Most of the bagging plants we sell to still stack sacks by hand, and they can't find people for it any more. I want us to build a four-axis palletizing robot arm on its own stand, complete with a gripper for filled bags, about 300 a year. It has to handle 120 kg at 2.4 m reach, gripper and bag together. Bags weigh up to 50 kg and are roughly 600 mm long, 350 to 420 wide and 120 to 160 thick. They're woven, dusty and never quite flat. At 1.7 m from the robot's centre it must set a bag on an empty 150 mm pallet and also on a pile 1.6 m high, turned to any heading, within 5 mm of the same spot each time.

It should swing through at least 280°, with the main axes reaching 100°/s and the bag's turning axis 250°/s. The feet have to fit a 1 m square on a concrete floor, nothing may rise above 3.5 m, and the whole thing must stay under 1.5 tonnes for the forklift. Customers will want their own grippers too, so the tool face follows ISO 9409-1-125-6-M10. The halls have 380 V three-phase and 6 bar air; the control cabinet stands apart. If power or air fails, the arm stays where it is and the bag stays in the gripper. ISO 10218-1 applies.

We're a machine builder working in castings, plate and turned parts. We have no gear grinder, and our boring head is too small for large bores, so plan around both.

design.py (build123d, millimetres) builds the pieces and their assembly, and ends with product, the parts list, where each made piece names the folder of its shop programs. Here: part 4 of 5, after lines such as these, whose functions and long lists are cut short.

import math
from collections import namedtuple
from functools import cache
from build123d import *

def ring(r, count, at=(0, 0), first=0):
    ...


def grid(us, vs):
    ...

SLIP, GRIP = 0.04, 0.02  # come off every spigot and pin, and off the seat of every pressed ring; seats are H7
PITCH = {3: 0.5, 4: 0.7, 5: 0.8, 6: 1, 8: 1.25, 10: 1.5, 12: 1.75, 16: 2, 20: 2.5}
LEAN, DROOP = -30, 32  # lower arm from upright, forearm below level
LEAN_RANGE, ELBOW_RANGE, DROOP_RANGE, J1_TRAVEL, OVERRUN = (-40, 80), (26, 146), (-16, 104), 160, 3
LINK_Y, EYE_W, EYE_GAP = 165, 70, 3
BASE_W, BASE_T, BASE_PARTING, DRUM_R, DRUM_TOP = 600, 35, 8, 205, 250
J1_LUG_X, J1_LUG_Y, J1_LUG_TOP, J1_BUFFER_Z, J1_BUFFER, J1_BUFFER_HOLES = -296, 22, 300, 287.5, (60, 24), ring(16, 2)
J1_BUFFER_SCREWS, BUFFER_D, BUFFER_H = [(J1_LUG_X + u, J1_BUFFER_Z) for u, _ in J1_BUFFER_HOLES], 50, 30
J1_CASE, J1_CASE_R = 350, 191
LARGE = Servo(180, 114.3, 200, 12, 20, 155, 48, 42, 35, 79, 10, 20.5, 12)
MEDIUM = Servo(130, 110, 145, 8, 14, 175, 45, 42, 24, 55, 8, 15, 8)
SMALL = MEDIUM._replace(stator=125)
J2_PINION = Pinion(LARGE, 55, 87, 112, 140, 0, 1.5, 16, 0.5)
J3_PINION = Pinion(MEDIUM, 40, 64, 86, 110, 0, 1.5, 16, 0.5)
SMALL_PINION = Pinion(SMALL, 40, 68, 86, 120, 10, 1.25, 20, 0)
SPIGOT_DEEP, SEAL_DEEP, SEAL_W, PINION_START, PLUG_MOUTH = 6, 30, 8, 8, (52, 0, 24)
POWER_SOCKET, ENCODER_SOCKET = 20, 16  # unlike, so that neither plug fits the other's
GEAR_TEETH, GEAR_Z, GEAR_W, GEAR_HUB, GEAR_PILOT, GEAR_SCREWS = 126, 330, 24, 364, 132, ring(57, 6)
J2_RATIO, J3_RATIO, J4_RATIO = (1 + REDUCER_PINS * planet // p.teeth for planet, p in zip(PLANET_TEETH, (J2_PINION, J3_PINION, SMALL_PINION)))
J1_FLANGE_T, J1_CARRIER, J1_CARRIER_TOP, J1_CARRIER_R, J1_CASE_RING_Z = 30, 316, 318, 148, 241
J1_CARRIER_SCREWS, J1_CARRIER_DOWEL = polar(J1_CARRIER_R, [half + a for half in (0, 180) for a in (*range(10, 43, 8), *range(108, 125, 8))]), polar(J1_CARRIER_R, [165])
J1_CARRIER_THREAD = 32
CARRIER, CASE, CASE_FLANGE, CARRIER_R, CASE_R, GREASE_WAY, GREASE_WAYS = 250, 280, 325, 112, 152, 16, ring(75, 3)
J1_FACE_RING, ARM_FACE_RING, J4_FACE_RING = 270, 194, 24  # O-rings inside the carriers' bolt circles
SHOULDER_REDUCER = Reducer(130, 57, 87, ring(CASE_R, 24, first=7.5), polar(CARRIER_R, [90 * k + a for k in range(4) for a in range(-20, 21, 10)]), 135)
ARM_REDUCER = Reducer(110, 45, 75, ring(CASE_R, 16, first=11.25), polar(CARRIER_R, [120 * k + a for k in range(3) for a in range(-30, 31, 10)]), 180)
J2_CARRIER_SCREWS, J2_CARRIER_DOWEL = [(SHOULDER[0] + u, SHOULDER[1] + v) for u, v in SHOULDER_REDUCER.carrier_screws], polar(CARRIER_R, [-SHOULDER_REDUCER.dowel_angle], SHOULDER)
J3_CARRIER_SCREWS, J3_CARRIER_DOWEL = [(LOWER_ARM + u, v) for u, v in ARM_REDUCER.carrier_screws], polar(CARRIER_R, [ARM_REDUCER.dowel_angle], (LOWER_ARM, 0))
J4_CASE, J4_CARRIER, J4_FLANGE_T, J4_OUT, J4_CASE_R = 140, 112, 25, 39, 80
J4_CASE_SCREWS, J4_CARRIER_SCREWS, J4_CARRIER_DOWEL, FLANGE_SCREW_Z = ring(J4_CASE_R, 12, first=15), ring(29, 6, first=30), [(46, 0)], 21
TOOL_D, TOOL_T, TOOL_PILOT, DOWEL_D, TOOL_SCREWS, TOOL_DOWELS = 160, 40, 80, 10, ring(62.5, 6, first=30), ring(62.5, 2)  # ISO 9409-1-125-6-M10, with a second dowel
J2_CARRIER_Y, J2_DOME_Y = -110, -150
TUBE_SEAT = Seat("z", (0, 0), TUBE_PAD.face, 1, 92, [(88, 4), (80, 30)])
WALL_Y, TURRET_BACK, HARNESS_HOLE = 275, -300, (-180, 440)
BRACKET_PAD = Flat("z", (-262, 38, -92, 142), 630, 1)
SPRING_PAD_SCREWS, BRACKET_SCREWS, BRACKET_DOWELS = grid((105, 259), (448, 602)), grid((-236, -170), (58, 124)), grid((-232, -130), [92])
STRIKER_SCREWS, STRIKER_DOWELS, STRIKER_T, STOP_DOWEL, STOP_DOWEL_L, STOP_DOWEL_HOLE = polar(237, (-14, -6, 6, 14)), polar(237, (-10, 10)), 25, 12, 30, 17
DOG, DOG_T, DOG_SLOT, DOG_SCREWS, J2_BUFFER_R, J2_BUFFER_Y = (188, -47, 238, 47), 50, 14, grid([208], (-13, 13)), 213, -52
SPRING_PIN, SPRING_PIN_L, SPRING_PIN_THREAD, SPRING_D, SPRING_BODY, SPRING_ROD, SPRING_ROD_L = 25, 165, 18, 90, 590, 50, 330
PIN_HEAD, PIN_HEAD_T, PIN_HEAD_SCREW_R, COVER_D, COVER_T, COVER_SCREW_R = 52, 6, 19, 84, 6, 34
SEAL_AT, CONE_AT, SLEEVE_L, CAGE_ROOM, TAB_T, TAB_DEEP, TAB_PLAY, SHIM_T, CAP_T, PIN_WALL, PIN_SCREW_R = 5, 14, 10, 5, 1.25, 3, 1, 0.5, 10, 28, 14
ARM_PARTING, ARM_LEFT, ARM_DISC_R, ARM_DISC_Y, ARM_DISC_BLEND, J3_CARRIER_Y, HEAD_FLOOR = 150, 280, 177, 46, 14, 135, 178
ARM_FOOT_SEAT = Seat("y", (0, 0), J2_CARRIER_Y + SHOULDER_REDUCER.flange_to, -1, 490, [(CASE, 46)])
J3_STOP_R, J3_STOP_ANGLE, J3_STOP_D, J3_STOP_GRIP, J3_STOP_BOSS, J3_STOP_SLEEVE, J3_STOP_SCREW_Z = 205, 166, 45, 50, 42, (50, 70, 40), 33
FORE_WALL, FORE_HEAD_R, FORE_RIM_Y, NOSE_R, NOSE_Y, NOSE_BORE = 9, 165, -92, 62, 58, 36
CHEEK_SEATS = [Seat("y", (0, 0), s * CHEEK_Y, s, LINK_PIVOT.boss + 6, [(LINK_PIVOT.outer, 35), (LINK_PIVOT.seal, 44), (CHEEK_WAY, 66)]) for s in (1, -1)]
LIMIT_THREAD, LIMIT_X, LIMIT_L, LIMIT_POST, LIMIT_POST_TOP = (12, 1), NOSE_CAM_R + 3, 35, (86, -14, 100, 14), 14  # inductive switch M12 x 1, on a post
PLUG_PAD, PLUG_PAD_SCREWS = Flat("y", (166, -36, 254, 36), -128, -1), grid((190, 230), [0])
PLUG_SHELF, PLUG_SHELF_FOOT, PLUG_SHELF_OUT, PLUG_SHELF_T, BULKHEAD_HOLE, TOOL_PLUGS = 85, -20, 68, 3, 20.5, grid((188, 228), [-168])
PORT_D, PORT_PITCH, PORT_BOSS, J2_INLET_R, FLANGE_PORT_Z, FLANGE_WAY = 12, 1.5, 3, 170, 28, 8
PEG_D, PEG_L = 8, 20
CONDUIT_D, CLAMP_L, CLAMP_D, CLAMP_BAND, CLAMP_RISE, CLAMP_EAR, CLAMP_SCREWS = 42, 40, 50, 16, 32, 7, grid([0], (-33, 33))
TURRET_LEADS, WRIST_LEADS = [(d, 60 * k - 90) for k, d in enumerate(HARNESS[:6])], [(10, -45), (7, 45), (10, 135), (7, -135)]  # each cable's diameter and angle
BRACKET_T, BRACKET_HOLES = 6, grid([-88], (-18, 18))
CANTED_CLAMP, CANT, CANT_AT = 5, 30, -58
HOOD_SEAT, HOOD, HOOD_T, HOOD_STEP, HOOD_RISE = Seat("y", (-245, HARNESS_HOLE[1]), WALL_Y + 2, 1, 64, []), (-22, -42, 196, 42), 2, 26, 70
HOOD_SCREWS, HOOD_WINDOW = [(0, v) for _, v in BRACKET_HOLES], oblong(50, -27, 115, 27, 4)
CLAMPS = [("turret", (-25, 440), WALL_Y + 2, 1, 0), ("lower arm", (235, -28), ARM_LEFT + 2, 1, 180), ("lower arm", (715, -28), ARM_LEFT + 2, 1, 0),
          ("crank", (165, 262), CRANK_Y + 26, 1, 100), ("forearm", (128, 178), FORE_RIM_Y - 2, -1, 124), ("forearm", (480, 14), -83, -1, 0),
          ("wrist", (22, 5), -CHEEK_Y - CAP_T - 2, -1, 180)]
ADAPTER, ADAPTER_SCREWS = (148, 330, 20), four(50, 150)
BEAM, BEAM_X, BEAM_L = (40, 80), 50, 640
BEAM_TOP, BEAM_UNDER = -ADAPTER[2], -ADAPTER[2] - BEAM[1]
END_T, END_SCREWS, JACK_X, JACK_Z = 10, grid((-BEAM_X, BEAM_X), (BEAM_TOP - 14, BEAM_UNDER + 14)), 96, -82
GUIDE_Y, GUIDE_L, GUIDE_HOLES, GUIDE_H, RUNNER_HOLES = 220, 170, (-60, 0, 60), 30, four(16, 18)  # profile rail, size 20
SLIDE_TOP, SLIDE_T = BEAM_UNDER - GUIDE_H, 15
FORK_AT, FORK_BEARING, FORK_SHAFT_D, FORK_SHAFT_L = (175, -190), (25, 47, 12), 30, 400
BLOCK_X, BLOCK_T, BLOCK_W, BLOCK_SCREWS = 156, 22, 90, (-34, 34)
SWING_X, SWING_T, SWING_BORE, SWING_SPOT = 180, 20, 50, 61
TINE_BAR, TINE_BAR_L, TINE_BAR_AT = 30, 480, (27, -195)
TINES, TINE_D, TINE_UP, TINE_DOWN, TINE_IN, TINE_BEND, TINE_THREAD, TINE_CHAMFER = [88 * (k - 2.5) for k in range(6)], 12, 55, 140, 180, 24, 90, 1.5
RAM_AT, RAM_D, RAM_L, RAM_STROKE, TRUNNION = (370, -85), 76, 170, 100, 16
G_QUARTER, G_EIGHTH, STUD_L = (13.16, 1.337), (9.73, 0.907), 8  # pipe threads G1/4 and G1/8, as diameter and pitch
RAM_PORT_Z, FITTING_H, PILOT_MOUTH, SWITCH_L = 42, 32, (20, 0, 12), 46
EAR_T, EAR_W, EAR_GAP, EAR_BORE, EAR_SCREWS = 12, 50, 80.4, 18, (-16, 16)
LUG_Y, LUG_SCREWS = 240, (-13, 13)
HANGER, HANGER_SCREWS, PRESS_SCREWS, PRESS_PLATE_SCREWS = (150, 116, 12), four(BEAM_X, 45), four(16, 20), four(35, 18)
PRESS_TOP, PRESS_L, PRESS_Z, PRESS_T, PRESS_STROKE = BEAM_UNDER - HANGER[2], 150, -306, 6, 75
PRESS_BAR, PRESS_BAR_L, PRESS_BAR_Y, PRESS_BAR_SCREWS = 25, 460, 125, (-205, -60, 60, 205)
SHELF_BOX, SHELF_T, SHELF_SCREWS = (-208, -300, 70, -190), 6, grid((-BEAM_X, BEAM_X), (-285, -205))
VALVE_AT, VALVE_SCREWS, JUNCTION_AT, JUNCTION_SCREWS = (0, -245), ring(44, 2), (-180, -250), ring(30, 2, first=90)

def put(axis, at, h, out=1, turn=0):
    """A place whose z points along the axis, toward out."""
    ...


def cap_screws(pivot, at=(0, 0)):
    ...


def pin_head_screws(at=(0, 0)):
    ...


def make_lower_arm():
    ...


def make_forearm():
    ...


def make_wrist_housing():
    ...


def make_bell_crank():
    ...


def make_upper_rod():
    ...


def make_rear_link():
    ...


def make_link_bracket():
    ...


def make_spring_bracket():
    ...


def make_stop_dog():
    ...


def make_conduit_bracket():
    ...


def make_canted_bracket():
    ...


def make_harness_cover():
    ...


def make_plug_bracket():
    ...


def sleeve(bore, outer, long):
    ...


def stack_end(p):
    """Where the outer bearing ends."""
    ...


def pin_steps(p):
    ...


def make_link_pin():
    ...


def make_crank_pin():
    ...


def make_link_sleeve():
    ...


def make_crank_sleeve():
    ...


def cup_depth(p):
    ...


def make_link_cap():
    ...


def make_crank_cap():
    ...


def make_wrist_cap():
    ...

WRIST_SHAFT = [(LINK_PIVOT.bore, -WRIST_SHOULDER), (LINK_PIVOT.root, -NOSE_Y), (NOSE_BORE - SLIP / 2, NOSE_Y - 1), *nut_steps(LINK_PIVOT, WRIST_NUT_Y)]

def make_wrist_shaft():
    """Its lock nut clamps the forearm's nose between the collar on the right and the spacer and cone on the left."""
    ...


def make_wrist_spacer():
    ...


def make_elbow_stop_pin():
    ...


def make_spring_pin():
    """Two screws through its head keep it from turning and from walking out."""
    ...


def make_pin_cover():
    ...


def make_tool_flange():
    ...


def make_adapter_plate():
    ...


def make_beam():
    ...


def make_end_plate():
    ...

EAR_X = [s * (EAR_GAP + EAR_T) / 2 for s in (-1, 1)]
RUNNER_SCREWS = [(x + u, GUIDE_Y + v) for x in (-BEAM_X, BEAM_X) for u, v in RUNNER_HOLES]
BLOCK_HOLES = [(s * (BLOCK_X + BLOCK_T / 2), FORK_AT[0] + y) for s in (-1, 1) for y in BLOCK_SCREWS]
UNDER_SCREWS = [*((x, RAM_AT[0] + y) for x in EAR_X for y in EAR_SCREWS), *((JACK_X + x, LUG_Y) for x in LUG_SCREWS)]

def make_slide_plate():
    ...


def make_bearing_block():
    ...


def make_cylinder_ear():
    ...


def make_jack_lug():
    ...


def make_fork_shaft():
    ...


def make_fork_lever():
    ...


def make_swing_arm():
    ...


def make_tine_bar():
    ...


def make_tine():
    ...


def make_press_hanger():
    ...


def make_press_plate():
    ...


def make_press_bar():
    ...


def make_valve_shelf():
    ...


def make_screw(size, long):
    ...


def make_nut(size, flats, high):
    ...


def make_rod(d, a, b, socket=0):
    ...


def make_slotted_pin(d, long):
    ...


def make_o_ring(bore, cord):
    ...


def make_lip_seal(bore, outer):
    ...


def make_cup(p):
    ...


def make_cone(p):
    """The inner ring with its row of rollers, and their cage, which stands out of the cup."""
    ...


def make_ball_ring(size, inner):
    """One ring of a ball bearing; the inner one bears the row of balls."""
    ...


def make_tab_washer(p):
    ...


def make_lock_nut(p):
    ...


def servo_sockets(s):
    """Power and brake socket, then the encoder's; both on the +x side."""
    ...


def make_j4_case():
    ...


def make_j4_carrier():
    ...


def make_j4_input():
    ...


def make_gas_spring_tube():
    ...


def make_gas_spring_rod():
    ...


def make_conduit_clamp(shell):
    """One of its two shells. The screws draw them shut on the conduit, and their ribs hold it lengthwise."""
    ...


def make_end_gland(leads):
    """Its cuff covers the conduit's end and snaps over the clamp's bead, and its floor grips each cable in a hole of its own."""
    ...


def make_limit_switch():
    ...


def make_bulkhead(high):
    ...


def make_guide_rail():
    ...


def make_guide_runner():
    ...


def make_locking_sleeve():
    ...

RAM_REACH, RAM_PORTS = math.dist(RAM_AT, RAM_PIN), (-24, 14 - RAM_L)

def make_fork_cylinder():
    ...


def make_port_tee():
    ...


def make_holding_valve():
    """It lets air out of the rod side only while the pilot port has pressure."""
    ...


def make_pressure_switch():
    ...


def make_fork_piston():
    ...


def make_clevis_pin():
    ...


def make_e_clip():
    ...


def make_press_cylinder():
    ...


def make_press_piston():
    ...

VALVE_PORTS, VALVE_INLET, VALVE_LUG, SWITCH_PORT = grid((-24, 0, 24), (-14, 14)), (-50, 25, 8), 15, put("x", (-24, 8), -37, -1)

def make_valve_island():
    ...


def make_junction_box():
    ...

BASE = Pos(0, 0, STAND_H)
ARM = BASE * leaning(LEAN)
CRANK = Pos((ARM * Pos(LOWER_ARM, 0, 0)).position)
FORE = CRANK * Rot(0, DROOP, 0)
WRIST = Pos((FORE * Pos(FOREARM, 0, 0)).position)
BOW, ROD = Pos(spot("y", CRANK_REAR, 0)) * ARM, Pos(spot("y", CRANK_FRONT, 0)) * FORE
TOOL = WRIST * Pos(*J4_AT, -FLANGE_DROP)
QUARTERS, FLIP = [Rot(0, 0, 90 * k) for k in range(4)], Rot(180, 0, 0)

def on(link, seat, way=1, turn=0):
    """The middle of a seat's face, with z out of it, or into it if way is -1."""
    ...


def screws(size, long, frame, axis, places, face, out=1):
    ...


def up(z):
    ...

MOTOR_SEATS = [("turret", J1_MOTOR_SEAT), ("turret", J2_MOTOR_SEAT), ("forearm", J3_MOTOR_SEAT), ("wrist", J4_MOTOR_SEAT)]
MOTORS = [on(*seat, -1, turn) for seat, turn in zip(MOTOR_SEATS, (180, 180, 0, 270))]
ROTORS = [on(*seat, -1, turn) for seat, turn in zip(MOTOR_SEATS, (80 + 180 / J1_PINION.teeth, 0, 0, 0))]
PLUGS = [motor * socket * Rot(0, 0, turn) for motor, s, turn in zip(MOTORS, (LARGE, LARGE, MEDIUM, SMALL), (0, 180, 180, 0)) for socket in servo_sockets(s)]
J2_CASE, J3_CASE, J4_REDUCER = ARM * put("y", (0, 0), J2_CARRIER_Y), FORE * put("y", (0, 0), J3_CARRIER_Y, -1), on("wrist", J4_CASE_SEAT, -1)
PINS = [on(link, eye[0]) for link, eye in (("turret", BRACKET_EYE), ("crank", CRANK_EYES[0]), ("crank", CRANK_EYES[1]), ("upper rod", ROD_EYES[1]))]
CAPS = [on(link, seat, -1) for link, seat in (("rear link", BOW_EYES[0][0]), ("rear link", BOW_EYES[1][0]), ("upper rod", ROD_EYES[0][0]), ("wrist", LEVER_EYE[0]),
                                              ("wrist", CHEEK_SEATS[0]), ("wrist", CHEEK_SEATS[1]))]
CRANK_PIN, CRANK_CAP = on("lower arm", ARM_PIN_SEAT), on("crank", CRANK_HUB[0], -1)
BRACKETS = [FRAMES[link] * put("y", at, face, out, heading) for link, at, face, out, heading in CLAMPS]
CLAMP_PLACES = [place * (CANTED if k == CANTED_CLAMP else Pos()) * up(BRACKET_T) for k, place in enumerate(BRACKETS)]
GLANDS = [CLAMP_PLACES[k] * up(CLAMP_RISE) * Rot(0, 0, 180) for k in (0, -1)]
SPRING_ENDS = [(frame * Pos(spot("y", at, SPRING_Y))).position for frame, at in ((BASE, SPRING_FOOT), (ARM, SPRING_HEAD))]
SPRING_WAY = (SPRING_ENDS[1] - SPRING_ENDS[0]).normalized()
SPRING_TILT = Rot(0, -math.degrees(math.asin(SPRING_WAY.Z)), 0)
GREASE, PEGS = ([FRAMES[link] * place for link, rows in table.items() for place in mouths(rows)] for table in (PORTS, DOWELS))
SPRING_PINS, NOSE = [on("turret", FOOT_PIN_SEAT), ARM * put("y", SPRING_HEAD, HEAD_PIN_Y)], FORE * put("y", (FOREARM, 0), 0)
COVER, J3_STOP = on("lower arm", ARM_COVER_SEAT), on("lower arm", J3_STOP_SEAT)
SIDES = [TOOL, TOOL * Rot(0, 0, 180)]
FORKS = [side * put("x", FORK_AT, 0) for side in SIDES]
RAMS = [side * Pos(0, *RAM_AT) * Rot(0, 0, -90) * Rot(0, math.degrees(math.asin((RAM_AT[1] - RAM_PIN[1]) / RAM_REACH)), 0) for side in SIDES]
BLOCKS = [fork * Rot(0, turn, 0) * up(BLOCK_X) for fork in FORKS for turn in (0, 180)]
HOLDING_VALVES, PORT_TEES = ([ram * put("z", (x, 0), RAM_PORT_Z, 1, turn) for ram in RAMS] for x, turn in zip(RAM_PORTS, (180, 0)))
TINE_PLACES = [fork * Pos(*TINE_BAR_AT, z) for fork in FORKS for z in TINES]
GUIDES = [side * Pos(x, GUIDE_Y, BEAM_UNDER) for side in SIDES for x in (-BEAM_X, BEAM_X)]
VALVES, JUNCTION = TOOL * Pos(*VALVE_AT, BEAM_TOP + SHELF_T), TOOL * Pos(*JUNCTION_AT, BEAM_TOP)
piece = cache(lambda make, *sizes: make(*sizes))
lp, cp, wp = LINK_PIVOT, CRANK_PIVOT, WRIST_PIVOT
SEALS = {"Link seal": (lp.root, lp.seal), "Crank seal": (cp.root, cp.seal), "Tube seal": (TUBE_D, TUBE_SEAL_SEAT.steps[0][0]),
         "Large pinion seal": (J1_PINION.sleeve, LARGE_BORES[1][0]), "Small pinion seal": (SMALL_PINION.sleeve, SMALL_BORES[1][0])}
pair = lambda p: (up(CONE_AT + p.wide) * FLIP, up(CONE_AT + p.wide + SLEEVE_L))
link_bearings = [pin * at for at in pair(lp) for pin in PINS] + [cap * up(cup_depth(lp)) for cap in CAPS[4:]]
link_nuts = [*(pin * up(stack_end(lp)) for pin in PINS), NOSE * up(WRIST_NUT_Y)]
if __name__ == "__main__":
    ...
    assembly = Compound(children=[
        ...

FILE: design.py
        *screws(10, 45, BASE, "y", J2_CARRIER_SCREWS, J2_DOME_Y + 15, -1),  # J2 carrier screw
        *screws(10, 50, ARM, "y", J3_CARRIER_SCREWS, HEAD_FLOOR - 11),  # J3 carrier screw
        ARM * make_lower_arm(),  # Lower arm-1
        on("lower arm", ARM_FOOT_SEAT) * make_stop_dog(),  # Stop dog-1

        *screws(12, 55, on("lower arm", ARM_FOOT_SEAT), "z", DOG_SCREWS, DOG_T - DOG_SLOT),  # Dog screw
        J3_STOP * make_elbow_stop_pin(),  # Elbow stop pin-1
        J3_STOP * sleeve(*J3_STOP_SLEEVE),  # Elbow stop sleeve-1
        J3_STOP * up(J3_STOP_SCREW_Z) * make_screw(10, 100),  # Elbow stop screw-1
        FORE * make_forearm(),  # Forearm-1

        BASE * make_spring_bracket(),  # Spring bracket-1
        *screws(12, 40, BASE, "x", SPRING_PAD_SCREWS, TURRET_BACK - 20, -1),  # Spring bracket screw
        Pos(SPRING_ENDS[0]) * SPRING_TILT * make_gas_spring_tube(),  # Balancer tube-1
        Pos(SPRING_ENDS[1]) * SPRING_TILT * make_gas_spring_rod(),  # Balancer rod-1
        *[place * piece(make_spring_pin) for place in SPRING_PINS],  # Spring pin
        *[copy for place in SPRING_PINS for copy in screws(6, 16, place, "z", pin_head_screws(), PIN_HEAD_T)],  # Spring pin screw
        COVER * make_pin_cover(),  # Pin cover-1
        *screws(6, 16, COVER, "z", ring(COVER_SCREW_R, 6), COVER_T),  # Cover screw

        BASE * make_link_bracket(),  # Link bracket-1
        *screws(10, 35, BASE, "z", BRACKET_SCREWS, BRACKET_PAD.face + 18),  # Link bracket screw
        CRANK * make_bell_crank(),  # Bell crank-1
        BOW * make_rear_link(),  # Rear link-1
        ROD * make_upper_rod(),  # Upper rod-1
        *[pin * piece(make_link_pin) for pin in PINS],  # Link pin
        CRANK_PIN * make_crank_pin(),  # Crank pin-1
        *[copy for pin, p in zip([*PINS, CRANK_PIN], [lp] * 4 + [cp]) for copy in screws(6, 30, pin, "z", ring(PIN_SCREW_R, 6, first=30), 8 - p.grip - PIN_WALL, -1)],  # Pin screw
        *[place * piece(make_lip_seal, *SEALS["Link seal"]) for place in [pin * up(SEAL_AT) for pin in PINS] + [cap * up(CHEEK_SEATS[0].steps[1][1]) * FLIP for cap in CAPS[4:]]],  # Link seal
        *[place * piece(make_cup, lp) for place in link_bearings],  # Link bearing cup
        *[place * piece(make_cone, lp) for place in link_bearings],  # Link bearing cone
        *[pin * up(CONE_AT + lp.wide) * piece(make_link_sleeve) for pin in PINS],  # Link sleeve
        *[place * piece(make_tab_washer, lp) for place in link_nuts],  # Link tab washer
        *[place * up(TAB_T) * piece(make_lock_nut, lp) for place in link_nuts],  # Link lock nut
        *[cap * up(cup_depth(lp) - SHIM_T) * piece(sleeve, lp.cage, lp.outer - 0.2, SHIM_T) for cap in CAPS[:4]],  # Link shim
        *[cap * piece(make_link_cap) for cap in CAPS[:4]],  # Link cap
        *[cap * up(cup_depth(wp) - SHIM_T) * piece(sleeve, wp.cage, wp.outer - 0.2, SHIM_T) for cap in CAPS[4:]],  # Wrist shim
        *[cap * piece(make_wrist_cap) for cap in CAPS[4:]],  # Wrist cap
        *[cap * up(5.7) * piece(make_o_ring, lp.outer - 4, 2.5) for cap in CAPS],  # Link O-ring
        CRANK_PIN * up(SEAL_AT) * make_lip_seal(*SEALS["Crank seal"]),  # Crank seal-1
        *[CRANK_PIN * at * piece(make_cup, cp) for at in pair(cp)],  # Crank bearing cup
        *[CRANK_PIN * at * piece(make_cone, cp) for at in pair(cp)],  # Crank bearing cone
        CRANK_PIN * up(CONE_AT + cp.wide) * make_crank_sleeve(),  # Crank sleeve-1
        CRANK_PIN * up(stack_end(cp)) * make_tab_washer(cp),  # Crank tab washer-1
        CRANK_PIN * up(stack_end(cp) + TAB_T) * make_lock_nut(cp),  # Crank lock nut-1
        CRANK_CAP * up(cup_depth(cp) - SHIM_T) * sleeve(cp.cage, cp.outer - 0.2, SHIM_T),  # Crank shim-1
        CRANK_CAP * make_crank_cap(),  # Crank cap-1
        CRANK_CAP * up(5.7) * make_o_ring(cp.outer - 4, 2.5),  # Crank O-ring-1
        *[copy for cap, p in zip([*CAPS, CRANK_CAP], [lp] * 6 + [cp]) for copy in screws(6, 16, cap, "z", cap_screws(p), -4, -1)],  # Cap screw

        WRIST * make_wrist_housing(),  # Wrist housing-1
        WRIST * put("x", (0, 0), LIMIT_X) * make_limit_switch(),  # Linkage limit switch-1
        NOSE * make_wrist_shaft(),  # Wrist shaft-1
        NOSE * up(NOSE_Y) * make_wrist_spacer(),  # Wrist spacer-1
        J4_REDUCER * make_j4_case(),  # J4 reducer case-1
        J4_REDUCER * make_j4_carrier(),  # J4 reducer carrier-1
        J4_REDUCER * make_j4_input(),  # J4 reducer input-1
        J4_REDUCER * up(9.7) * make_o_ring(J4_CASE - 4, 2.5),  # J4 O-ring-1
        *screws(8, 40, J4_REDUCER, "z", J4_CASE_SCREWS, -J4_FLANGE_T, -1),  # J4 case screw
        TOOL * make_tool_flange(),  # Tool flange-1
        J4_REDUCER * up(0.75 - J4_OUT) * make_o_ring(J4_FACE_RING, 2.5),  # Flange O-ring-1
        *screws(12, 35, TOOL, "z", J4_CARRIER_SCREWS, FLANGE_SCREW_Z, -1),  # Flange screw
        WRIST * make_plug_bracket(),  # Plug bracket-1
        *screws(6, 16, WRIST, "y", PLUG_PAD_SCREWS, PLUG_PAD.face - PLUG_SHELF_T, -1),  # Plug bracket screw
        *[place * piece(make_conduit_bracket) for k, place in enumerate(BRACKETS) if k != CANTED_CLAMP],  # Conduit bracket
        BRACKETS[CANTED_CLAMP] * make_canted_bracket(),  # Canted bracket-1
        *[copy for place in BRACKETS for copy in screws(6, 16, place, "z", BRACKET_HOLES, BRACKET_T)],  # Bracket screw
        *[place * piece(make_conduit_clamp, Keep.BOTTOM) for place in CLAMP_PLACES],  # Conduit clamp
        *[place * piece(make_conduit_clamp, Keep.TOP) for place in CLAMP_PLACES],  # Clamp cap
        *[copy for place in CLAMP_PLACES for copy in screws(6, 45, place, "z", CLAMP_SCREWS, CLAMP_RISE + CLAMP_EAR)],  # Clamp screw
        GLANDS[0] * make_end_gland(TURRET_LEADS),  # Turret gland-1
        GLANDS[1] * make_end_gland(WRIST_LEADS),  # Wrist gland-1
        on("turret", HOOD_SEAT) * make_harness_cover(),  # Harness cover-1
        *screws(6, 12, on("turret", HOOD_SEAT), "z", HOOD_SCREWS, HOOD_T),  # Harness cover screw

        TOOL * make_adapter_plate(),  # Adapter plate-1
        *[TOOL * Pos(*at, -13) * make_rod(DOWEL_D, 0, 24) for at in TOOL_DOWELS],  # Tool dowel
        *screws(10, 25, TOOL, "z", TOOL_SCREWS, -9, -1),  # Tool screw
        *screws(10, 35, TOOL, "z", ADAPTER_SCREWS, 0),  # Adapter screw
        *[TOOL * put("y", (x, BEAM_TOP - BEAM[1] / 2), 0, -1) * piece(make_beam) for x in (-BEAM_X, BEAM_X)],  # Beam
        *[side * put("y", (0, 0), BEAM_L / 2 + END_T, -1) * piece(make_end_plate) for side in SIDES],  # End plate
        *[copy for side in SIDES for copy in screws(8, 25, side, "y", END_SCREWS, BEAM_L / 2 + END_T)],  # End screw
        *[guide * piece(make_guide_rail) for guide in GUIDES],  # Guide rail
        *[guide * piece(make_guide_runner) for guide in GUIDES],  # Guide runner
        *[copy for guide in GUIDES for copy in screws(5, 20, guide, "z", grid([0], GUIDE_HOLES), -9, -1)],  # Guide screw
        *[side * piece(make_slide_plate) for side in SIDES],  # Slide plate
        *[copy for side in SIDES for copy in screws(5, 20, side, "z", RUNNER_SCREWS, SLIDE_TOP - SLIDE_T, -1)],  # Runner screw
        *[side * Pos(JACK_X, LUG_Y) * piece(make_jack_lug) for side in SIDES],  # Jack lug
        *[side * put("y", (JACK_X, JACK_Z), LUG_Y + 110) * make_rod(12, -120, 0) for side in SIDES],  # Width screw
        *[side * put("y", (JACK_X, JACK_Z), y, s) * make_nut(12, 18, 10.8) for y, s in ((BEAM_L / 2, -1), (BEAM_L / 2 + END_T, 1)) for side in SIDES],  # Width nut
        *[side * put("x", (RAM_AT[0], 0), x) * piece(make_cylinder_ear) for side in SIDES for x in EAR_X],  # Cylinder ear
        *[side * put("x", RAM_AT, x - EAR_T / 2) * piece(sleeve, TRUNNION, EAR_BORE + 2 * GRIP, EAR_T) for side in SIDES for x in EAR_X],  # Trunnion bush
        *[copy for side in SIDES for copy in screws(6, 30, side, "z", UNDER_SCREWS, SLIDE_TOP - SLIDE_T, -1)],  # Ear screw
        *[place * piece(make_bearing_block) for place in BLOCKS],  # Bearing block
        *[copy for side in SIDES for copy in screws(8, 30, side, "z", BLOCK_HOLES, SLIDE_TOP)],  # Block screw
        *[place * piece(make_ball_ring, FORK_BEARING, False) for place in BLOCKS],  # Fork bearing outer ring
        *[place * piece(make_ball_ring, FORK_BEARING, True) for place in BLOCKS],  # Fork bearing inner ring
        *[fork * piece(make_fork_shaft) for fork in FORKS],  # Fork shaft
        *[fork * piece(make_fork_lever) for fork in FORKS],  # Fork lever
        *[fork * put("x", (0, 0), 25, 1, 90) * piece(make_slotted_pin, 8, 50) for fork in FORKS],  # Lever pin
        *[fork * up(s * (SWING_X + SWING_T / 2)) * piece(make_swing_arm) for fork in FORKS for s in (1, -1)],  # Swing arm
        *[place * up(SWING_X - BLOCK_X) * piece(make_locking_sleeve) for place in BLOCKS],  # Locking sleeve
        *[fork * Pos(*TINE_BAR_AT) * piece(make_tine_bar) for fork in FORKS],  # Tine bar
        *[copy for fork in FORKS for copy in screws(8, 40, fork, "x", [(TINE_BAR_AT[1], s * (SWING_X + SWING_T / 2)) for s in (1, -1)], SWING_SPOT)],  # Tine bar screw
        *[place * piece(make_tine) for place in TINE_PLACES],  # Tine
        *[place * put("y", (0, 0), s * TINE_BAR / 2, s) * make_nut(12, 18, 10.8) for s in (-1, 1) for place in TINE_PLACES],  # Tine nut
        *[ram * piece(make_fork_cylinder) for ram in RAMS],  # Fork cylinder
        *[ram * piece(make_fork_piston) for ram in RAMS],  # Fork piston
        *[place * piece(make_holding_valve) for place in HOLDING_VALVES],  # Holding valve
        *[place * piece(make_port_tee) for place in PORT_TEES],  # Port tee
        *[ram * put("y", (RAM_REACH, 0), 0, -1) * piece(make_clevis_pin) for ram in RAMS],  # Clevis pin
        *[ram * put("y", (RAM_REACH, 0), -15.22, -1) * piece(make_e_clip) for ram in RAMS],  # Clevis clip
        TOOL * make_press_hanger(),  # Press hanger-1
        *screws(8, 25, TOOL, "z", HANGER_SCREWS, PRESS_TOP, -1),  # Hanger screw
        *screws(8, 25, TOOL, "z", PRESS_SCREWS, BEAM_UNDER),  # Hanger screw
        TOOL * make_press_cylinder(),  # Press cylinder-1
        TOOL * make_press_piston(),  # Press piston-1
        TOOL * make_press_plate(),  # Press plate-1
        *screws(8, 20, TOOL, "z", PRESS_PLATE_SCREWS, PRESS_Z - PRESS_T, -1),  # Press plate screw
        *[side * Pos(0, PRESS_BAR_Y, PRESS_Z - PRESS_T) * piece(make_press_bar) for side in SIDES],  # Press bar
        *screws(6, 20, TOOL, "z", grid(PRESS_BAR_SCREWS, (-PRESS_BAR_Y, PRESS_BAR_Y)), PRESS_Z),  # Press bar screw
        TOOL * make_valve_shelf(),  # Valve shelf-1
        *screws(6, 16, TOOL, "z", SHELF_SCREWS, BEAM_TOP + SHELF_T),  # Shelf screw
        VALVES * make_valve_island(),  # Valve island-1
        VALVES * SWITCH_PORT * make_pressure_switch(),  # Pressure switch-1
        *screws(5, 20, VALVES, "z", VALVE_SCREWS, VALVE_LUG),  # Valve screw
        JUNCTION * make_junction_box(),  # Junction box-1
        JUNCTION * make_bulkhead(32),  # Conduit gland-1
        *screws(6, 20, JUNCTION, "z", JUNCTION_SCREWS, SHELF_T),  # Junction screw
    ])

    def n(name, first, last=None):
        """Copies first to last of a piece; with one number, all up to it."""
        return [f"{name}-{k}" for k in (range(first, last + 1) if last else range(1, first + 1))]

    def lot(name, k, size):
        """The k-th set of so many copies."""
        return n(name, size * (k - 1) + 1, size * k)

    def each(k, *names):
        return [f"{name}-{k}" for name in names]

    def made(material, finish, *names):
        return {name: {"folder": name.lower().replace(" ", "_"), "material": material, "finish": finish} for name in names}

    def bought(name, material, finish, grams, threads=()):
        return {"bought": name, "material": material, "finish": finish, "grams": grams, "threads": list(threads)}

    def threads(male, d, places, a, b, pitch=None, frame=Pos()):
        return [{"male": male, "d": d, "pitch": pitch or PITCH[d], "from": point(frame, *at, a), "to": point(frame, *at, b)} for at in places]

    def point(frame, *at):
        return list((frame * Pos(*at)).position)

    def way(frame, *along):
        return list((frame * Pos(*along)).position - frame.position)

    def servo(name, sold_as, s, *grams):
        sockets = [threads(False, d, [(0, 0)], 0, -9, 1.5, socket) for d, socket in zip((POWER_SOCKET, ENCODER_SOCKET), servo_sockets(s))]
        return {f"{name} stator": bought(sold_as, STEEL, BLACK, grams[0], sockets[0]),
                f"{name} rotor": bought(sold_as, STEEL, "ground steel", grams[1], threads(False, s.draw, [(0, 0)], s.reach, s.reach - 2.5 * s.draw)),
                f"{name} brake": bought(sold_as, STEEL, BLACK, grams[2]), f"{name} encoder": bought(sold_as, ALUMINIUM, BLACK, grams[3], sockets[1])}

    def hinge(name, parent, child, frame, axis, **more):
        return {"name": name, "type": "hinge", "on": parent, "moves": child, "at": list(frame.position), "axis": list(axis), **more}

    def fit(copies, frame, along, travel):
        return {"put": copies, "from": way(frame, *along), "travel": travel}

    def group(name, steps, *arrival):
        return [{"group": name, "steps": steps}, fit(["@" + name], *arrival)]

    ORANGE, GREY, BLACK = "#f79400 paint", "#d4d5db paint", "black paint"
    IRON, STEEL, MILD, ALUMINIUM, NBR, RACE = "ductile iron", "steel C45", "mild steel S235", "aluminium 6061-T6", "rubber NBR", "bearing steel 100Cr6"
    X, Y, Z, BACK, RIGHT, DOWN = (1, 0, 0), (0, 1, 0), (0, 0, 1), (-1, 0, 0), (0, -1, 0), (0, 0, -1)
    J1_UNIT = "hollow cycloidal reducer size 320, 30:1, 3136 N m, with main bearings and seals"
    J2_UNIT, J3_UNIT, J4_UNIT = (f"two-stage cycloidal reducer size {size}, {ratio}:1, {torque} N m, with seal and main bearings for a moment of {tilt} N m, for an input gear of module {p.module} with {p.teeth} teeth, shift {p.shift}"
                                 for size, ratio, torque, tilt, p in ((500, J2_RATIO, 4900, 11000, J2_PINION), (320, J3_RATIO, 3136, 7056, J3_PINION), (40, J4_RATIO, 412, 1666, SMALL_PINION)))
    BALANCER, FORK_RAM = "nitrogen gas spring balancer 90 x 120, 25 kN at 127 bar, with sealed needle bearings in its eyes", "air cylinder 63 x 100, front trunnion, rod clevis, reed switches, 1870 N at 6 bar"
    PRESS_RAM, GUIDE = "guided air cylinder 50 x 75, reed switches, 1180 N at 6 bar", "profile rail and carriage 20, 170 long"
    # Cap screws are class 12.9. Every thread but the earth screws and the width nuts is set in medium threadlocker, which also seals it.
    SCREWS = {"Base bolt": "M20x70", "Fork pocket screw": "M12x25", "Box screw": "M6x12", "Connector screw": "M4x12", "Lid screw": "M5x12", "Board screw": "M3x8",
              "J1 case screw": "M12x50", "Gear screw": "M8x25", "J1 carrier screw": "M12x100", "Tube screw": "M6x16", "Striker screw": "M10x40",
              "Large motor screw": "M12x40", "Small motor screw": "M8x30", "J1 draw screw": "M12x100", "J2 draw screw": "M12x80", "Small draw screw": "M8x70",
              "Case screw": "M12x50", "J2 carrier screw": "M10x45", "J3 carrier screw": "M10x50", "Dog screw": "M12x55", "Elbow stop screw": "M10x100",
              "Spring bracket screw": "M12x40", "Spring pin screw": "M6x16", "Cover screw": "M6x16", "Link bracket screw": "M10x35", "Pin screw": "M6x30", "Cap screw": "M6x16",
              "J4 case screw": "M8x40", "Flange screw": "M12x35", "Plug bracket screw": "M6x16", "Bracket screw": "M6x16", "Clamp screw": "M6x45", "Tool screw": "M10x25",
              "Adapter screw": "M10x35", "End screw": "M8x25", "Guide screw": "M5x20", "Runner screw": "M5x20", "Ear screw": "M6x30", "Block screw": "M8x30",
              "Tine bar screw": "M8x40", "Hanger screw": "M8x25", "Press plate screw": "M8x20", "Press bar screw": "M6x20", "Shelf screw": "M6x16", "Valve screw": "M5x20",
              "Junction screw": "M6x20", "Harness cover screw": "M6x12", "Harness plate screw": "M5x10", "Earth screw": "M5x10", "Floor screw": "M5x12", "Buffer screw": "M6x16",
              "Seal plate screw": "M5x12"}
    pieces = {
        **made(MILD, GREY, "Foot", "Leg", "Rail", "Top rail", "Top pad", "Inner gusset", "Foot gusset"),
        **made(IRON, ORANGE, "Base", "Turret", "Lower arm", "Forearm", "Bell crank", "Rear link", "Upper rod", "Link bracket", "Spring bracket"), **made("aluminium A356", ORANGE, "Wrist housing"),
        **made("steel DC01", ORANGE, "Connector box", "Battery lid", "Floor plate"), **made(MILD, ORANGE, "Striker"), **made(STEEL, ORANGE, "Stop dog", "Link cap", "Crank cap", "Wrist cap"),
        **made("foam", "black rubber", "Box gasket", "Lid gasket", "Floor gasket"),
        **made(MILD, BLACK, "Conduit bracket", "Canted bracket", "Harness cover", "Plug bracket", "End plate", "Valve shelf", "Pin cover"), **made(MILD, "#4a403c paint", "Press plate"),
        **made(MILD, "zinc steel", "Tube flange", "Seal plate", "Harness plate", "Fork lever"), **made("FR4", "green", "Battery board"), **made("aluminium 5052-H32", "anodised aluminium", "Rating plate"),
        **made("case-hardening steel 16MnCr5", "ground steel", "Centre gear", "J1 pinion", "J2 pinion", "J3 pinion", "Small pinion"),
        **made("alloy steel 42CrMo4", "ground steel", "Link pin", "Crank pin", "Wrist shaft", "Wrist spacer"), **made("case-hardening steel 16MnCr5", ORANGE, "Spring pin"),
        **made(STEEL, "blackened steel", "Link sleeve", "Crank sleeve", "Tool flange", "Fork shaft", "Cable tube", "Elbow stop pin"),
        **made(ALUMINIUM, "anodised aluminium", "Adapter plate", "Slide plate", "Jack lug", "Cylinder ear", "Bearing block", "Swing arm", "Press bar", "Press hanger"),
        **made("aluminium 6063-T6", "anodised aluminium", "Beam", "Tine bar"), **made("stainless steel 304", "stainless steel", "Tine"),
        **{name: {"bought": "ISO4762 " + size, "finish": "blackened steel"} for name, size in SCREWS.items()},
        **{name: {"bought": "ISO4762 " + SCREWS[name], "finish": ORANGE} for name in ("Cap screw", "Pin screw", "J1 carrier screw", "J3 carrier screw", "Striker screw", "Lid screw",
                                                                                       "J1 case screw", "J4 case screw", "Spring pin screw")},
        "Earth screw": {"bought": "ISO4762 " + SCREWS["Earth screw"], "finish": "zinc steel"}, "Earth nut": {"bought": "ISO4032 M5"},
        "Earth terminal": bought("crimp ring terminal M5, uninsulated, 4-6 mm2", "copper", "tin", 1.6), "Earth washer": bought("toothed lock washer DIN 6797 A 5.3", "spring steel", "zinc steel", 0.2),
        "Base grommet": bought("slit strain relief grommet 69 for 3 mm sheet, 10 cables", NBR, "black rubber", 48),
        "Tube grommet": bought("slit strain relief grommet 69 for a tube end, 10 cables", NBR, "black rubber", 74),
        "Tube bush": bought("cable protection bush for a tube end 75 x 3", NBR, "black rubber", 20),
        "Grease plug": bought("taper screw plug DIN906 M12x1.5, steel, hexagon socket 6", MILD, "blackened steel", 6.9, threads(True, PORT_D, [(0, 0)], 0, -10, PORT_PITCH)),
        "Large sealing ring": bought("flat sealing ring DIN 7603 12 x 16 x 1.5, copper, for M12", "copper", "copper", 1.12),
        "Small sealing ring": bought("flat sealing ring DIN 7603 8 x 12 x 1, copper, for M8", "copper", "copper", 0.54),
        **{f"{name} shim": bought(f"laminated shim {p.cage} x {p.outer} x {SHIM_T}, peeled to suit", MILD, "ground steel", 3) for name, p in (("Link", lp), ("Crank", cp), ("Wrist", wp))},
        "Base washer": {"bought": "ISO7089 M20"}, "Connector nut": {"bought": "ISO4032 M4"}, "Standoff": {"bought": "STANDOFF M3x10", "finish": ORANGE},
        "Dowel": {"bought": f"ISO2338 {PEG_D}x{PEG_L}"}, "Stop dowel": bought(f"hardened dowel pin {STOP_DOWEL} m6 x {STOP_DOWEL_L}, steel, ISO 8734", RACE, "ground steel", 26),
        "Tool dowel": {"bought": "ISO2338 10x24"}, "Width screw": {"bought": "ROD M12x120"}, "Width nut": {"bought": "ISO4032 M12"},
        "Tine nut": {"bought": "ISO4032 M12"}, "Clevis clip": {"bought": "DIN6799 9"}, "Clevis pin": bought("clevis pin 12 x 34, grooved", STEEL, "zinc steel", 38),
        "Lever pin": bought("slotted spring pin ISO 8752 8 x 50, heavy duty, 42.76 kN", "spring steel", "blackened steel", 11.2),
        "Eye bolt": bought("eye bolt DIN580 M16, 700 kg", STEEL, "zinc steel", 280, threads(True, 16, [(0, 0)], 0, -27)),
        "Buffer": bought(f"polyurethane stop buffer {BUFFER_D} x {BUFFER_H}, 92 Shore A, with M10 stud", "TPU", "black rubber", 110, threads(True, 10, [(0, 0)], 0, -15)),
        "J1 buffer": bought(f"polyurethane block buffer {J1_BUFFER[0]} x {J1_BUFFER[1]} x {BUFFER_H}, 92 Shore A, bonded to a steel foot", "TPU", "black rubber", 80),
        "Elbow stop sleeve": bought("polyurethane buffer tube {} x {} x {}, 92 Shore A".format(*J3_STOP_SLEEVE), "TPU", "black rubber", 90),
        "Round locating pin": bought("hardened locating pin DIN 6321 B 20 x 15, shank 12 n6", RACE, "ground steel", 52),
        "Flattened locating pin": bought("hardened locating pin DIN 6321 C 20 x 15, shank 12 n6", RACE, "ground steel", 39),
        "Linkage limit switch": bought("fail-safe inductive proximity switch M12x1, 24 V 0.1 A, range 6 mm, with lock nut and lead", "brass C360", "nickel", 30,
                                       threads(True, LIMIT_THREAD[0], [(0, 0)], 0, LIMIT_L, LIMIT_THREAD[1])),
        "Supply connector": bought("heavy-duty connector 24 B, bulkhead housing with gasket, IP65, power (40 A) and signal modules", ALUMINIUM, "grey paint", 320),
        "Air bulkhead": bought("push-in bulkhead fitting 10, M20x1.5", "brass C360", "nickel", 60, threads(True, 20, [(0, 0)], 0, -22, 1.5)),
        "Tool connector": bought("circular connector 19-pole, 5 A, M20x1.5, with its plug", "brass C360", "nickel", 110, threads(True, 20, [(0, 0)], 0, -22, 1.5)),
        "Bulkhead nut": bought("hex lock nut M20x1.5", "brass C360", "nickel", 5, threads(False, 20, [(0, 0)], 0, 3, 1.5)),
        "Motor plug": bought("angled circular servo power connector, 6-pole, keyed, 600 V, 60 A peak", "zinc", "nickel", 120, threads(True, POWER_SOCKET, [(0, 0)], 0, -8, 1.5)),
        "Encoder plug": bought("angled circular signal connector, 12-pole, shielded, keyed, 3 A", "zinc", "nickel", 80, threads(True, ENCODER_SOCKET, [(0, 0)], 0, -8, 1.5)),
        **servo("Large servo", "AC servo motor 180, 400 V 5.5 kW, 26 N m (78 peak), 2000 rpm (3500 at most), with 24 V brake of 48 N m, thermal protector and safety-rated absolute encoder", LARGE, 16500, 6500, 4500, 700),
        **servo("J3 servo", "AC servo motor 130, 400 V 3.8 kW, 18 N m (54 peak), 2000 rpm (3500 at most), with 24 V brake of 20 N m, thermal protector and safety-rated absolute encoder", MEDIUM, 9900, 3700, 2200, 500),
        **servo("J4 servo", "AC servo motor 130, 400 V 1.5 kW, 7.2 N m (21.5 peak), 2000 rpm (3500 at most), with 24 V brake of 12 N m, thermal protector and safety-rated absolute encoder", SMALL, 4800, 1800, 1700, 500),
        "J1 reducer case": bought(J1_UNIT, STEEL, ORANGE, 19000),
        "J1 reducer carrier": bought(J1_UNIT, STEEL, "ground steel", 52000, threads(False, 12, J1_CARRIER_SCREWS, J1_CARRIER_TOP, J1_CARRIER_TOP - J1_CARRIER_THREAD)),
        "J1 reducer input": bought(J1_UNIT, STEEL, "ground steel", 8500, threads(False, 8, GEAR_SCREWS, GEAR_Z + 3, GEAR_Z - 14)),
        "Shoulder reducer case": bought(J2_UNIT, STEEL, ORANGE, 17500), "J2 reducer input": bought(J2_UNIT, STEEL, "ground steel", 1500),
        "Shoulder reducer carrier": bought(J2_UNIT, STEEL, "ground steel", 38200, threads(False, 10, SHOULDER_REDUCER.carrier_screws, 0, 22)),
        "Arm reducer case": bought(J3_UNIT, STEEL, ORANGE, 14000), "J3 reducer input": bought(J3_UNIT, STEEL, "ground steel", 1500),
        "Arm reducer carrier": bought(J3_UNIT, STEEL, "ground steel", 28800, threads(False, 10, ARM_REDUCER.carrier_screws, 0, 22)),
        "J4 reducer case": bought(J4_UNIT, STEEL, ORANGE, 4200), "J4 reducer input": bought(J4_UNIT, STEEL, "ground steel", 400),
        "J4 reducer carrier": bought(J4_UNIT, STEEL, "ground steel", 4700, threads(False, 12, J4_CARRIER_SCREWS, -J4_OUT, 23 - J4_OUT)),
        **{f"Gear bearing {side} ring": bought("sealed thin section ball bearing 61818-2RS, 90 x 115 x 13", RACE, "ground steel", 140) for side in ("inner", "outer")},
        **{f"Pinion bearing {side} ring": bought("sealed ball bearing 61911-2RS, 55 x 80 x 13", RACE, "ground steel", 92) for side in ("inner", "outer")},
        **{f"Fork bearing {side} ring": bought("sealed ball bearing 6005-2RS, 25 x 47 x 12", RACE, "ground steel", 40) for side in ("inner", "outer")},
        **{f"Link bearing {part}": bought("taper roller bearing 30207 with pressed steel cage, 35 x 72 x 18.25", RACE, "ground steel", grams) for part, grams in (("cup", 106), ("cone", 214))},
        **{f"Crank bearing {part}": bought("taper roller bearing 30210 with pressed steel cage, 50 x 90 x 21.75", RACE, "ground steel", grams) for part, grams in (("cup", 170), ("cone", 370))},
        "Link lock nut": bought("slotted lock nut KM7, M35x1.5", STEEL, "blackened steel", 53, threads(False, lp.bore, [(0, 0)], 0, lp.nut_h, 1.5)),
        "Crank lock nut": bought("slotted lock nut KM10, M50x1.5", STEEL, "blackened steel", 148, threads(False, cp.bore, [(0, 0)], 0, cp.nut_h, 1.5)),
        "Link tab washer": bought("tab washer MB7", MILD, "blackened steel", 10), "Crank tab washer": bought("tab washer MB10", MILD, "blackened steel", 16),
        **{name: bought(f"rotary shaft seal {bore} x {outer} x {SEAL_W}, type A, nbr", NBR, "black rubber", 20) for name, (bore, outer) in SEALS.items()},
        **{f"{name} O-ring": {"bought": f"ORING {d - 4}x2.5"} for name, d in (("J1 case", J1_CASE), ("Tube", TUBE_SEAT.steps[1][0]), ("Case", CASE), ("J4", J4_CASE), ("Link", lp.outer), ("Crank", cp.outer))},

        **{f"{name} O-ring": {"bought": f"ORING {d}x2.5"} for name, d in (("J1", J1_FACE_RING), ("Carrier", ARM_FACE_RING), ("Flange", J4_FACE_RING))},
        "Balancer tube": bought(BALANCER, STEEL, BLACK, 15000), "Balancer rod": bought(BALANCER, STEEL, "chrome", 3500),
        "Conduit clamp": bought("ribbed clamp for corrugated conduit NW 36, lower shell", ALUMINIUM, "aluminium", 95),
        "Clamp cap": bought("ribbed clamp for corrugated conduit NW 36, upper shell", ALUMINIUM, "aluminium", 48),
        **{f"{name} gland": bought(f"slit end gland for corrugated conduit NW 36, with strain relief for {len(leads)} cables", NBR, "black rubber", 55)
           for name, leads in (("Turret", TURRET_LEADS), ("Wrist", WRIST_LEADS))},
        "Guide rail": bought(GUIDE, RACE, "ground steel", 380), "Guide runner": bought(GUIDE, RACE, "#1c2460 paint", 300, threads(False, 5, RUNNER_HOLES, -GUIDE_H, 6 - GUIDE_H)),
        "Trunnion bush": bought("plain bush 16 x 18 x 12, PTFE-lined steel", MILD, "zinc steel", 5),
        "Locking sleeve": bought("keyless locking assembly 25 x 50, 400 N m", STEEL, "blackened steel", 220),
        "Fork cylinder": bought(FORK_RAM, ALUMINIUM, "#b9b7ae paint", 1300, threads(False, G_QUARTER[0], grid(RAM_PORTS, [0]), RAM_PORT_Z, RAM_PORT_Z - STUD_L - 1, G_QUARTER[1])),
        "Fork piston": bought(FORK_RAM, STEEL, "chrome", 800),
        "Press cylinder": bought(PRESS_RAM, ALUMINIUM, "anodised aluminium", 2600, threads(False, 8, PRESS_SCREWS, PRESS_TOP, PRESS_TOP - 14)),
        "Press piston": bought(PRESS_RAM, STEEL, "chrome", 2200, threads(False, 8, PRESS_PLATE_SCREWS, PRESS_Z, PRESS_Z + 16)),
        "Valve island": bought("manifold with three bistable 5/2 solenoid valves and throttling silencers, push-in swivel elbows, G1/8 gauge port, 24 V 3 W", ALUMINIUM, "aluminium", 650,
                               threads(False, G_EIGHTH[0], [(0, 0)], 0, -STUD_L - 1, G_EIGHTH[1], SWITCH_PORT)),
        "Holding valve": bought("pilot-operated check valve G1/4, push-in 8, pilot 4, 10 bar", "brass C360", "nickel", 55, threads(True, G_QUARTER[0], [(0, 0)], 0, -STUD_L, G_QUARTER[1])),
        "Port tee": bought("push-in swivel tee G1/4, 8 with a branch of 4", "brass C360", "black plastic", 30, threads(True, G_QUARTER[0], [(0, 0)], 0, -STUD_L, G_QUARTER[1])),
        "Pressure switch": bought("pressure switch G1/8, 24 V 0.1 A, opens under 4.5 bar", "brass C360", "nickel", 35, threads(True, G_EIGHTH[0], [(0, 0)], 0, -STUD_L, G_EIGHTH[1])),
        "Junction box": bought("passive distribution box for 16 signals, 24 V 4 A", "PBT-GF30", "black plastic", 350, threads(False, 6, JUNCTION_SCREWS, 0, -16) + threads(False, 20, [(0, 0)], 0, -24, 1.5)),
        "Conduit gland": bought("swivel gland M20x1.5 for conduit 22, with strain relief", "brass C360", BLACK, 70, threads(True, 20, [(0, 0)], 0, -22, 1.5)),
    }
    for name, steps in (("Link pin", pin_steps(lp)), ("Crank pin", pin_steps(cp)), ("Wrist shaft", WRIST_SHAFT)):
        pieces[name]["threads"] = threads(True, steps[-1][0], [(0, 0)], steps[-2][1], steps[-1][1], 1.5)
    pieces["Tine"]["threads"] = threads(True, TINE_D, [(0, 0)], TINE_UP, TINE_UP - TINE_THREAD, frame=put("y", (0, 0), 0))

    SERVOS = [("Large servo", 1, "Large", "J1 pinion-1", "J1 draw screw-1"), ("Large servo", 2, "Large", "J2 pinion-1", "J2 draw screw-1"),
              ("J3 servo", 1, "Small", "J3 pinion-1", "Small draw screw-1"), ("J4 servo", 1, "Small", "Small pinion-1", "Small draw screw-2")]
    Drive = namedtuple("Drive", "case rotor pinion draw washer seal screws plugs")
    drives = [Drive(each(k, f"{name} stator", f"{name} brake", f"{name} encoder"), f"{name} rotor-{k}", gear, draw, f"{size} sealing ring-{j % 2 + 1}", f"{size} pinion seal-{j % 2 + 1}",
                    lot(f"{size} motor screw", j % 2 + 1, 4), each(j + 1, "Motor plug", "Encoder plug")) for j, (name, k, size, gear, draw) in enumerate(SERVOS)]
    standing = [[*d.case, d.seal, *d.screws, *d.plugs] for d in drives]
    turning = [[d.rotor, d.pinion, d.draw, d.washer] for d in drives]
    pin_side = lambda k: [*each(k, "Link pin", "Link bearing cone", "Link tab washer", "Link lock nut"), f"Link bearing cone-{k + 4}", *lot("Pin screw", k, 6)]
    closure = lambda k: [*each(k, "Link seal", "Link O-ring"), f"Link bearing cup-{k + 4}", *lot("Cap screw", k, 6)]
    eye_side = lambda k: [*closure(k), *each(k, "Link bearing cup", "Link sleeve", "Link shim", "Link cap")]
    brackets = n("Conduit bracket", len(CLAMPS) - 1)
    brackets.insert(CANTED_CLAMP, "Canted bracket-1")
    clamp_sets = lambda k: [[brackets[k - 1]], lot("Bracket screw", k, 2), each(k, "Conduit clamp"), each(k, "Clamp cap"), lot("Clamp screw", k, 2)]
    clamp = lambda k: sum(clamp_sets(k), [])
    HANDS = {1: "left", 2: "right"}
    bodies = {
        "base": ["Base-1"],
        "turret": [*each(1, "Turret", "J1 reducer carrier", "J1 O-ring", "Gear bearing outer ring", "Pinion bearing outer ring", "Cable tube", "Tube O-ring", "Tube flange", "Tube grommet", "Tube bush", "Striker",
                         "Shoulder reducer carrier", "Carrier O-ring", "Spring bracket", "Spring pin", "Link bracket", "Harness cover", "Turret gland"), *n("Harness cover screw", 2), *n("J1 carrier screw", 16), *n("Tube screw", 4),
                   *n("Striker screw", 4), *n("Stop dowel", 2), *n("Buffer", 2), *n("Grease plug", 2, 3), *n("Dowel", 2, 5), *n("J2 carrier screw", 20), *n("Spring bracket screw", 4), *n("Spring pin screw", 2),
                   *n("Link bracket screw", 4), *standing[0], *standing[1], *pin_side(1), *clamp(1)],
        "lower arm": [*each(1, "Lower arm", "Shoulder reducer case", "Case O-ring", "Stop dog", "Elbow stop pin", "Elbow stop sleeve", "Elbow stop screw", "Pin cover", "Crank pin", "Crank tab washer",
                            "Crank lock nut", "Arm reducer carrier"), *each(2, "Carrier O-ring", "Spring pin"), *n("Spring pin screw", 3, 4), *n("Case screw", 24), *n("J3 carrier screw", 21), *n("Dog screw", 2),
                      *n("Stop dowel", 3, 4), *n("Grease plug", 4, 6), *n("Dowel", 6, 7), *n("Cover screw", 6), *n("Crank bearing cone", 2), *lot("Pin screw", 5, 6), *clamp(2), *clamp(3)],
        "forearm": [*each(1, "Forearm", "Wrist shaft", "Wrist spacer", "Arm reducer case"), *each(5, "Link tab washer", "Link lock nut"), "Case O-ring-2", "Grease plug-7", "Dowel-8", *n("Case screw", 25, 40),
                    *n("Link bearing cone", 9, 10), *standing[2], *clamp(5), *clamp(6)],
        "crank": [*each(1, "Bell crank", "Crank seal", "Crank sleeve", "Crank shim", "Crank cap", "Crank O-ring"), *n("Crank bearing cup", 2), *lot("Cap screw", 7, 6), *pin_side(2), *pin_side(3), *clamp(4)],
        "rear link": ["Rear link-1", *eye_side(1), *eye_side(2)],
        "upper rod": ["Upper rod-1", *eye_side(3), *pin_side(4)],
        "wrist": [*each(1, "Wrist housing", "J4 reducer case", "J4 O-ring", "Plug bracket", "Tool connector", "Wrist gland", "Linkage limit switch"), "Air bulkhead-2", *n("Bulkhead nut", 2, 3), *n("J4 case screw", 12),
                  *n("Plug bracket screw", 2), "Grease plug-8", "Dowel-9", *n("Wrist shim", 2), *n("Wrist cap", 2), *standing[3], *eye_side(4), *closure(5), *closure(6), *clamp(7)],
        # Each slide is set up to 45 further out for a wider bag, then locked by its width nuts; here it is one body with the frame
        "gripper": [copy for count, names in ((1, ("J4 reducer carrier", "Flange O-ring", "Tool flange", "Adapter plate", "Press hanger", "Press cylinder", "Valve shelf", "Valve island", "Pressure switch",
                                                   "Junction box", "Conduit gland")),
                                              (2, ("Tool dowel", "Beam", "End plate", "Slide plate", "Jack lug", "Width screw", "Valve screw", "Junction screw")),
                                              (4, ("Adapter screw", "Guide rail", "Guide runner", "Width nut", "Cylinder ear", "Trunnion bush", "Bearing block", "Fork bearing outer ring", "Shelf screw")),
                                              (6, ("Flange screw", "Tool screw")), (8, ("End screw", "Block screw", "Hanger screw")), (12, ("Ear screw", "Guide screw")), (16, ("Runner screw",)))
                    for name in names for copy in n(name, count)] + ["Grease plug-9", "Dowel-10"],
        "centre gear": [*each(1, "Centre gear", "J1 reducer input", "Gear bearing inner ring"), *n("Gear screw", 6)],
        "J1 rotor": [*turning[0], "Pinion bearing inner ring-1"], **{f"J{j} rotor": [*turning[j - 1], f"J{j} reducer input-1"] for j in (2, 3, 4)},
        "balancer tube": ["Balancer tube-1"], "balancer rod": ["Balancer rod-1"],
        **{f"{hand} fork": [*each(k, "Fork shaft", "Fork lever", "Lever pin", "Tine bar"), *lot("Tine", k, 6), *lot("Tine nut", k, 6), *lot("Tine nut", k + 2, 6),
                            *(copy for name in ("Fork bearing inner ring", "Swing arm", "Locking sleeve", "Tine bar screw") for copy in lot(name, k, 2))] for k, hand in HANDS.items()},
        **{f"{hand} cylinder": each(k, "Fork cylinder", "Holding valve", "Port tee") for k, hand in HANDS.items()},
        **{f"{hand} piston": each(k, "Fork piston", "Clevis pin", "Clevis clip") for k, hand in HANDS.items()},
        "press": [*each(1, "Press piston", "Press plate"), *n("Press plate screw", 4), *n("Press bar", 2), *n("Press bar screw", 8)],
    }

    joins = [["Rating plate-1", "Base-1", "glue"], ["Tube seal-1", "Base-1", "press"], ["Crank seal-1", "Bell crank-1", "press"], ["Elbow stop sleeve-1", "Elbow stop pin-1", "press"],
             ["Base grommet-1", "Harness plate-1", "press"], ["Tube grommet-1", "Cable tube-1", "press"], ["Tube bush-1", "Cable tube-1", "press"],
             ["Round locating pin-1", "Top pad-1", "press"], ["Flattened locating pin-1", "Top pad-3", "press"],
             *([f"{end} gland-1", shell, "snap"] for end, k in (("Turret", 1), ("Wrist", len(CLAMPS))) for shell in each(k, "Conduit clamp", "Clamp cap")),
             ["Gear bearing inner ring-1", "Centre gear-1", "press"], ["Pinion bearing outer ring-1", "Turret-1", "press"],
             ["Pinion bearing inner ring-1", "J1 pinion-1", "press"]]  # a push fit, which lets the motor be drawn with its pinion
    for k in range(1, 5):  # MIG fillet welds of the pedestal
        leg, next_leg, rails = f"Leg-{k}", f"Leg-{k % 4 + 1}", each(k, "Rail", "Top rail")
        joins += [[copy, leg, "weld"] for copy in (*each(k, "Foot", "Top pad", "Inner gusset", "Foot gusset"), *rails, f"Foot gusset-{k + 4}", f"Inner gusset-{k + 8}")]
        joins += [[copy, next_leg, "weld"] for copy in (*rails, f"Inner gusset-{k + 4}", f"Inner gusset-{k + 12}")]
        joins += [[f"Inner gusset-{k + 4 * j}", rails[j // 2], "weld"] for j in range(4)] + [[f"Foot gusset-{k + j}", f"Foot-{k}", "weld"] for j in (0, 4)]
        joins += [[f"Top pad-{j}", rails[1], "weld"] for j in (k, k % 4 + 1)]
    for k in range(1, 5):
        axle = f"Fork shaft-{(k + 1) // 2}"
        joins += [[f"Standoff-{k}", "Battery lid-1", "press"], [*each(k, "Fork bearing outer ring", "Bearing block"), "press"], [f"Fork bearing inner ring-{k}", axle, "press"],
                  [*each(k, "Trunnion bush", "Cylinder ear"), "press"], [f"Locking sleeve-{k}", axle, "press"], [*each(k, "Locking sleeve", "Swing arm"), "press"]]  # its screws draw cones that clamp shaft and hub
    for k in (1, 2):
        joins += [[f"Tool dowel-{k}", "Adapter plate-1", "press"], [*each(k, "Lever pin", "Fork lever"), "press"], [*each(k, "Lever pin", "Fork shaft"), "press"]]
    joins += [[f"Link seal-{k}", f"{eye}-1", "press"] for k, eye in enumerate(["Rear link"] * 2 + ["Upper rod"] + ["Wrist housing"] * 3, 1)]
    joins += [[d.seal, f"{housing}-1", "press"] for d, housing in zip(drives, ("Turret", "Turret", "Forearm", "Wrist housing"))]
    joins += [[f"Dowel-{k}", f"{seat}-1", "press"] for k, seat in enumerate(["Base"] + ["Turret"] * 4 + ["Lower arm"] * 2 + ["Forearm", "Wrist housing", "Tool flange"], 1)]
    joins += [[f"Stop dowel-{k}", f"{seat}-1", "press"] for k, seat in enumerate(["Turret"] * 2 + ["Lower arm"] * 2, 1)]

    # The controller keeps the forearm between 16 degrees above and 104 below level, so J2 and J3 each reach their ends with the other part of the way out.
    joints = [
        hinge("J1", "base", "turret", BASE * up(DRUM_TOP), Z, range=[-J1_TRAVEL, J1_TRAVEL]),
        hinge("J2", "turret", "lower arm", J2_CASE * up(SHOULDER_REDUCER.flange_from), Y, range=[lean - LEAN for lean in LEAN_RANGE], after={"J3": 38}),
        hinge("J3", "lower arm", "forearm", J3_CASE * up(ARM_REDUCER.flange_from), RIGHT, range=[angle - (90 + LEAN - DROOP) for angle in ELBOW_RANGE], after={"J2": 70}),
        hinge("wrist pivot", "forearm", "wrist", WRIST, Y),
        hinge("J4", "wrist", "gripper", J4_REDUCER, Z, range=[-360, 360]),  # the black conduit's loop pays out for a whole turn round the wrist's neck
        hinge("crank pivot", "lower arm", "crank", CRANK_PIN * up(EYE_W / 2), Y),
        hinge("rear link pivot", "turret", "rear link", PINS[0] * up(EYE_W / 2), Y),
        hinge("upper rod pivot", "crank", "upper rod", PINS[2] * up(EYE_W / 2), Y),
        hinge("balancer pivot", "turret", "balancer tube", Pos(SPRING_ENDS[0]), Y),
        {"name": "balancer stroke", "type": "slide", "on": "balancer tube", "moves": "balancer rod", "at": list(SPRING_ENDS[0] + SPRING_WAY * SPRING_BODY), "axis": list(SPRING_WAY)},
        hinge("centre gear", "turret", "centre gear", BASE * up(GEAR_HUB), Z),
        *(hinge(f"J{j} rotor", link, f"J{j} rotor", rotor, axis) for j, (link, _), rotor, axis in zip((1, 2, 3, 4), MOTOR_SEATS, ROTORS, (Z, Y, RIGHT, Z))),
        {"name": "press", "type": "slide", "on": "gripper", "moves": "press", "at": point(TOOL, 0, 0, PRESS_TOP - PRESS_L), "axis": list(DOWN), "range": [0, PRESS_STROKE]},
    ]
    for hand, fork, ram in zip(HANDS.values(), FORKS, RAMS):
        joints += [hinge(f"{hand} fork pivot", "gripper", f"{hand} fork", fork, way(fork, *Z)), hinge(f"{hand} trunnion", "gripper", f"{hand} cylinder", ram, way(ram, *Y)),
                   {"name": f"{hand} fork", "type": "slide", "on": f"{hand} cylinder", "moves": f"{hand} piston", "at": list(ram.position), "axis": way(ram, *X), "range": [0, RAM_STROKE]}]

    def motor_steps(j):
        d, frame = drives[j], MOTORS[j]
        return [fit([d.seal], frame, DOWN, 40),
                *group(f"J{j + 1} motor", [{"put": [*d.case, d.rotor]}, fit([d.pinion], frame, Z, 90), fit([d.washer], frame, Z, 20), fit([d.draw], frame, Z, 130)], frame, DOWN, 300), fit(d.screws, frame, DOWN, 300),
                *(fit([plug], place, Z, 15) for plug, place in zip(d.plugs, PLUGS[2 * j:]))]

    def dowels(*numbers):
        return [fit(each(k, "Dowel"), PEGS[k - 1], Z, 25) for k in numbers]

    def grease_plugs(*numbers):
        return [fit(each(k, "Grease plug"), GREASE[k - 1], Z, 20) for k in numbers]

    def bearing(kind, k):
        return each(k, f"{kind} bearing cup", f"{kind} bearing cone")

    def cap_on(kind, k, frame, o_ring, screw_set):
        return [fit([f"{kind} shim-{k}"], frame, DOWN, 30), *group(f"{kind} cap {k}", [{"put": [f"{kind} cap-{k}"]}, fit([o_ring], frame, Z, 25)], frame, DOWN, 30), fit(lot("Cap screw", screw_set, 6), frame, DOWN, 30)]

    def stack(kind, k, second, frame):
        return [fit(copies, frame, Z, 90) for copies in (each(k, f"{kind} seal"), bearing(kind, k), each(k, f"{kind} sleeve"), bearing(kind, second), each(k, f"{kind} tab washer"), each(k, f"{kind} lock nut"))]

    def link_pivot(k):
        pin = PINS[k - 1]
        return [fit([f"Link pin-{k}"], pin, Z, 125), fit(lot("Pin screw", k, 6), pin, DOWN, 45), *stack("Link", k, k + 4, pin), *cap_on("Link", k, CAPS[k - 1], f"Link O-ring-{k}", k)]
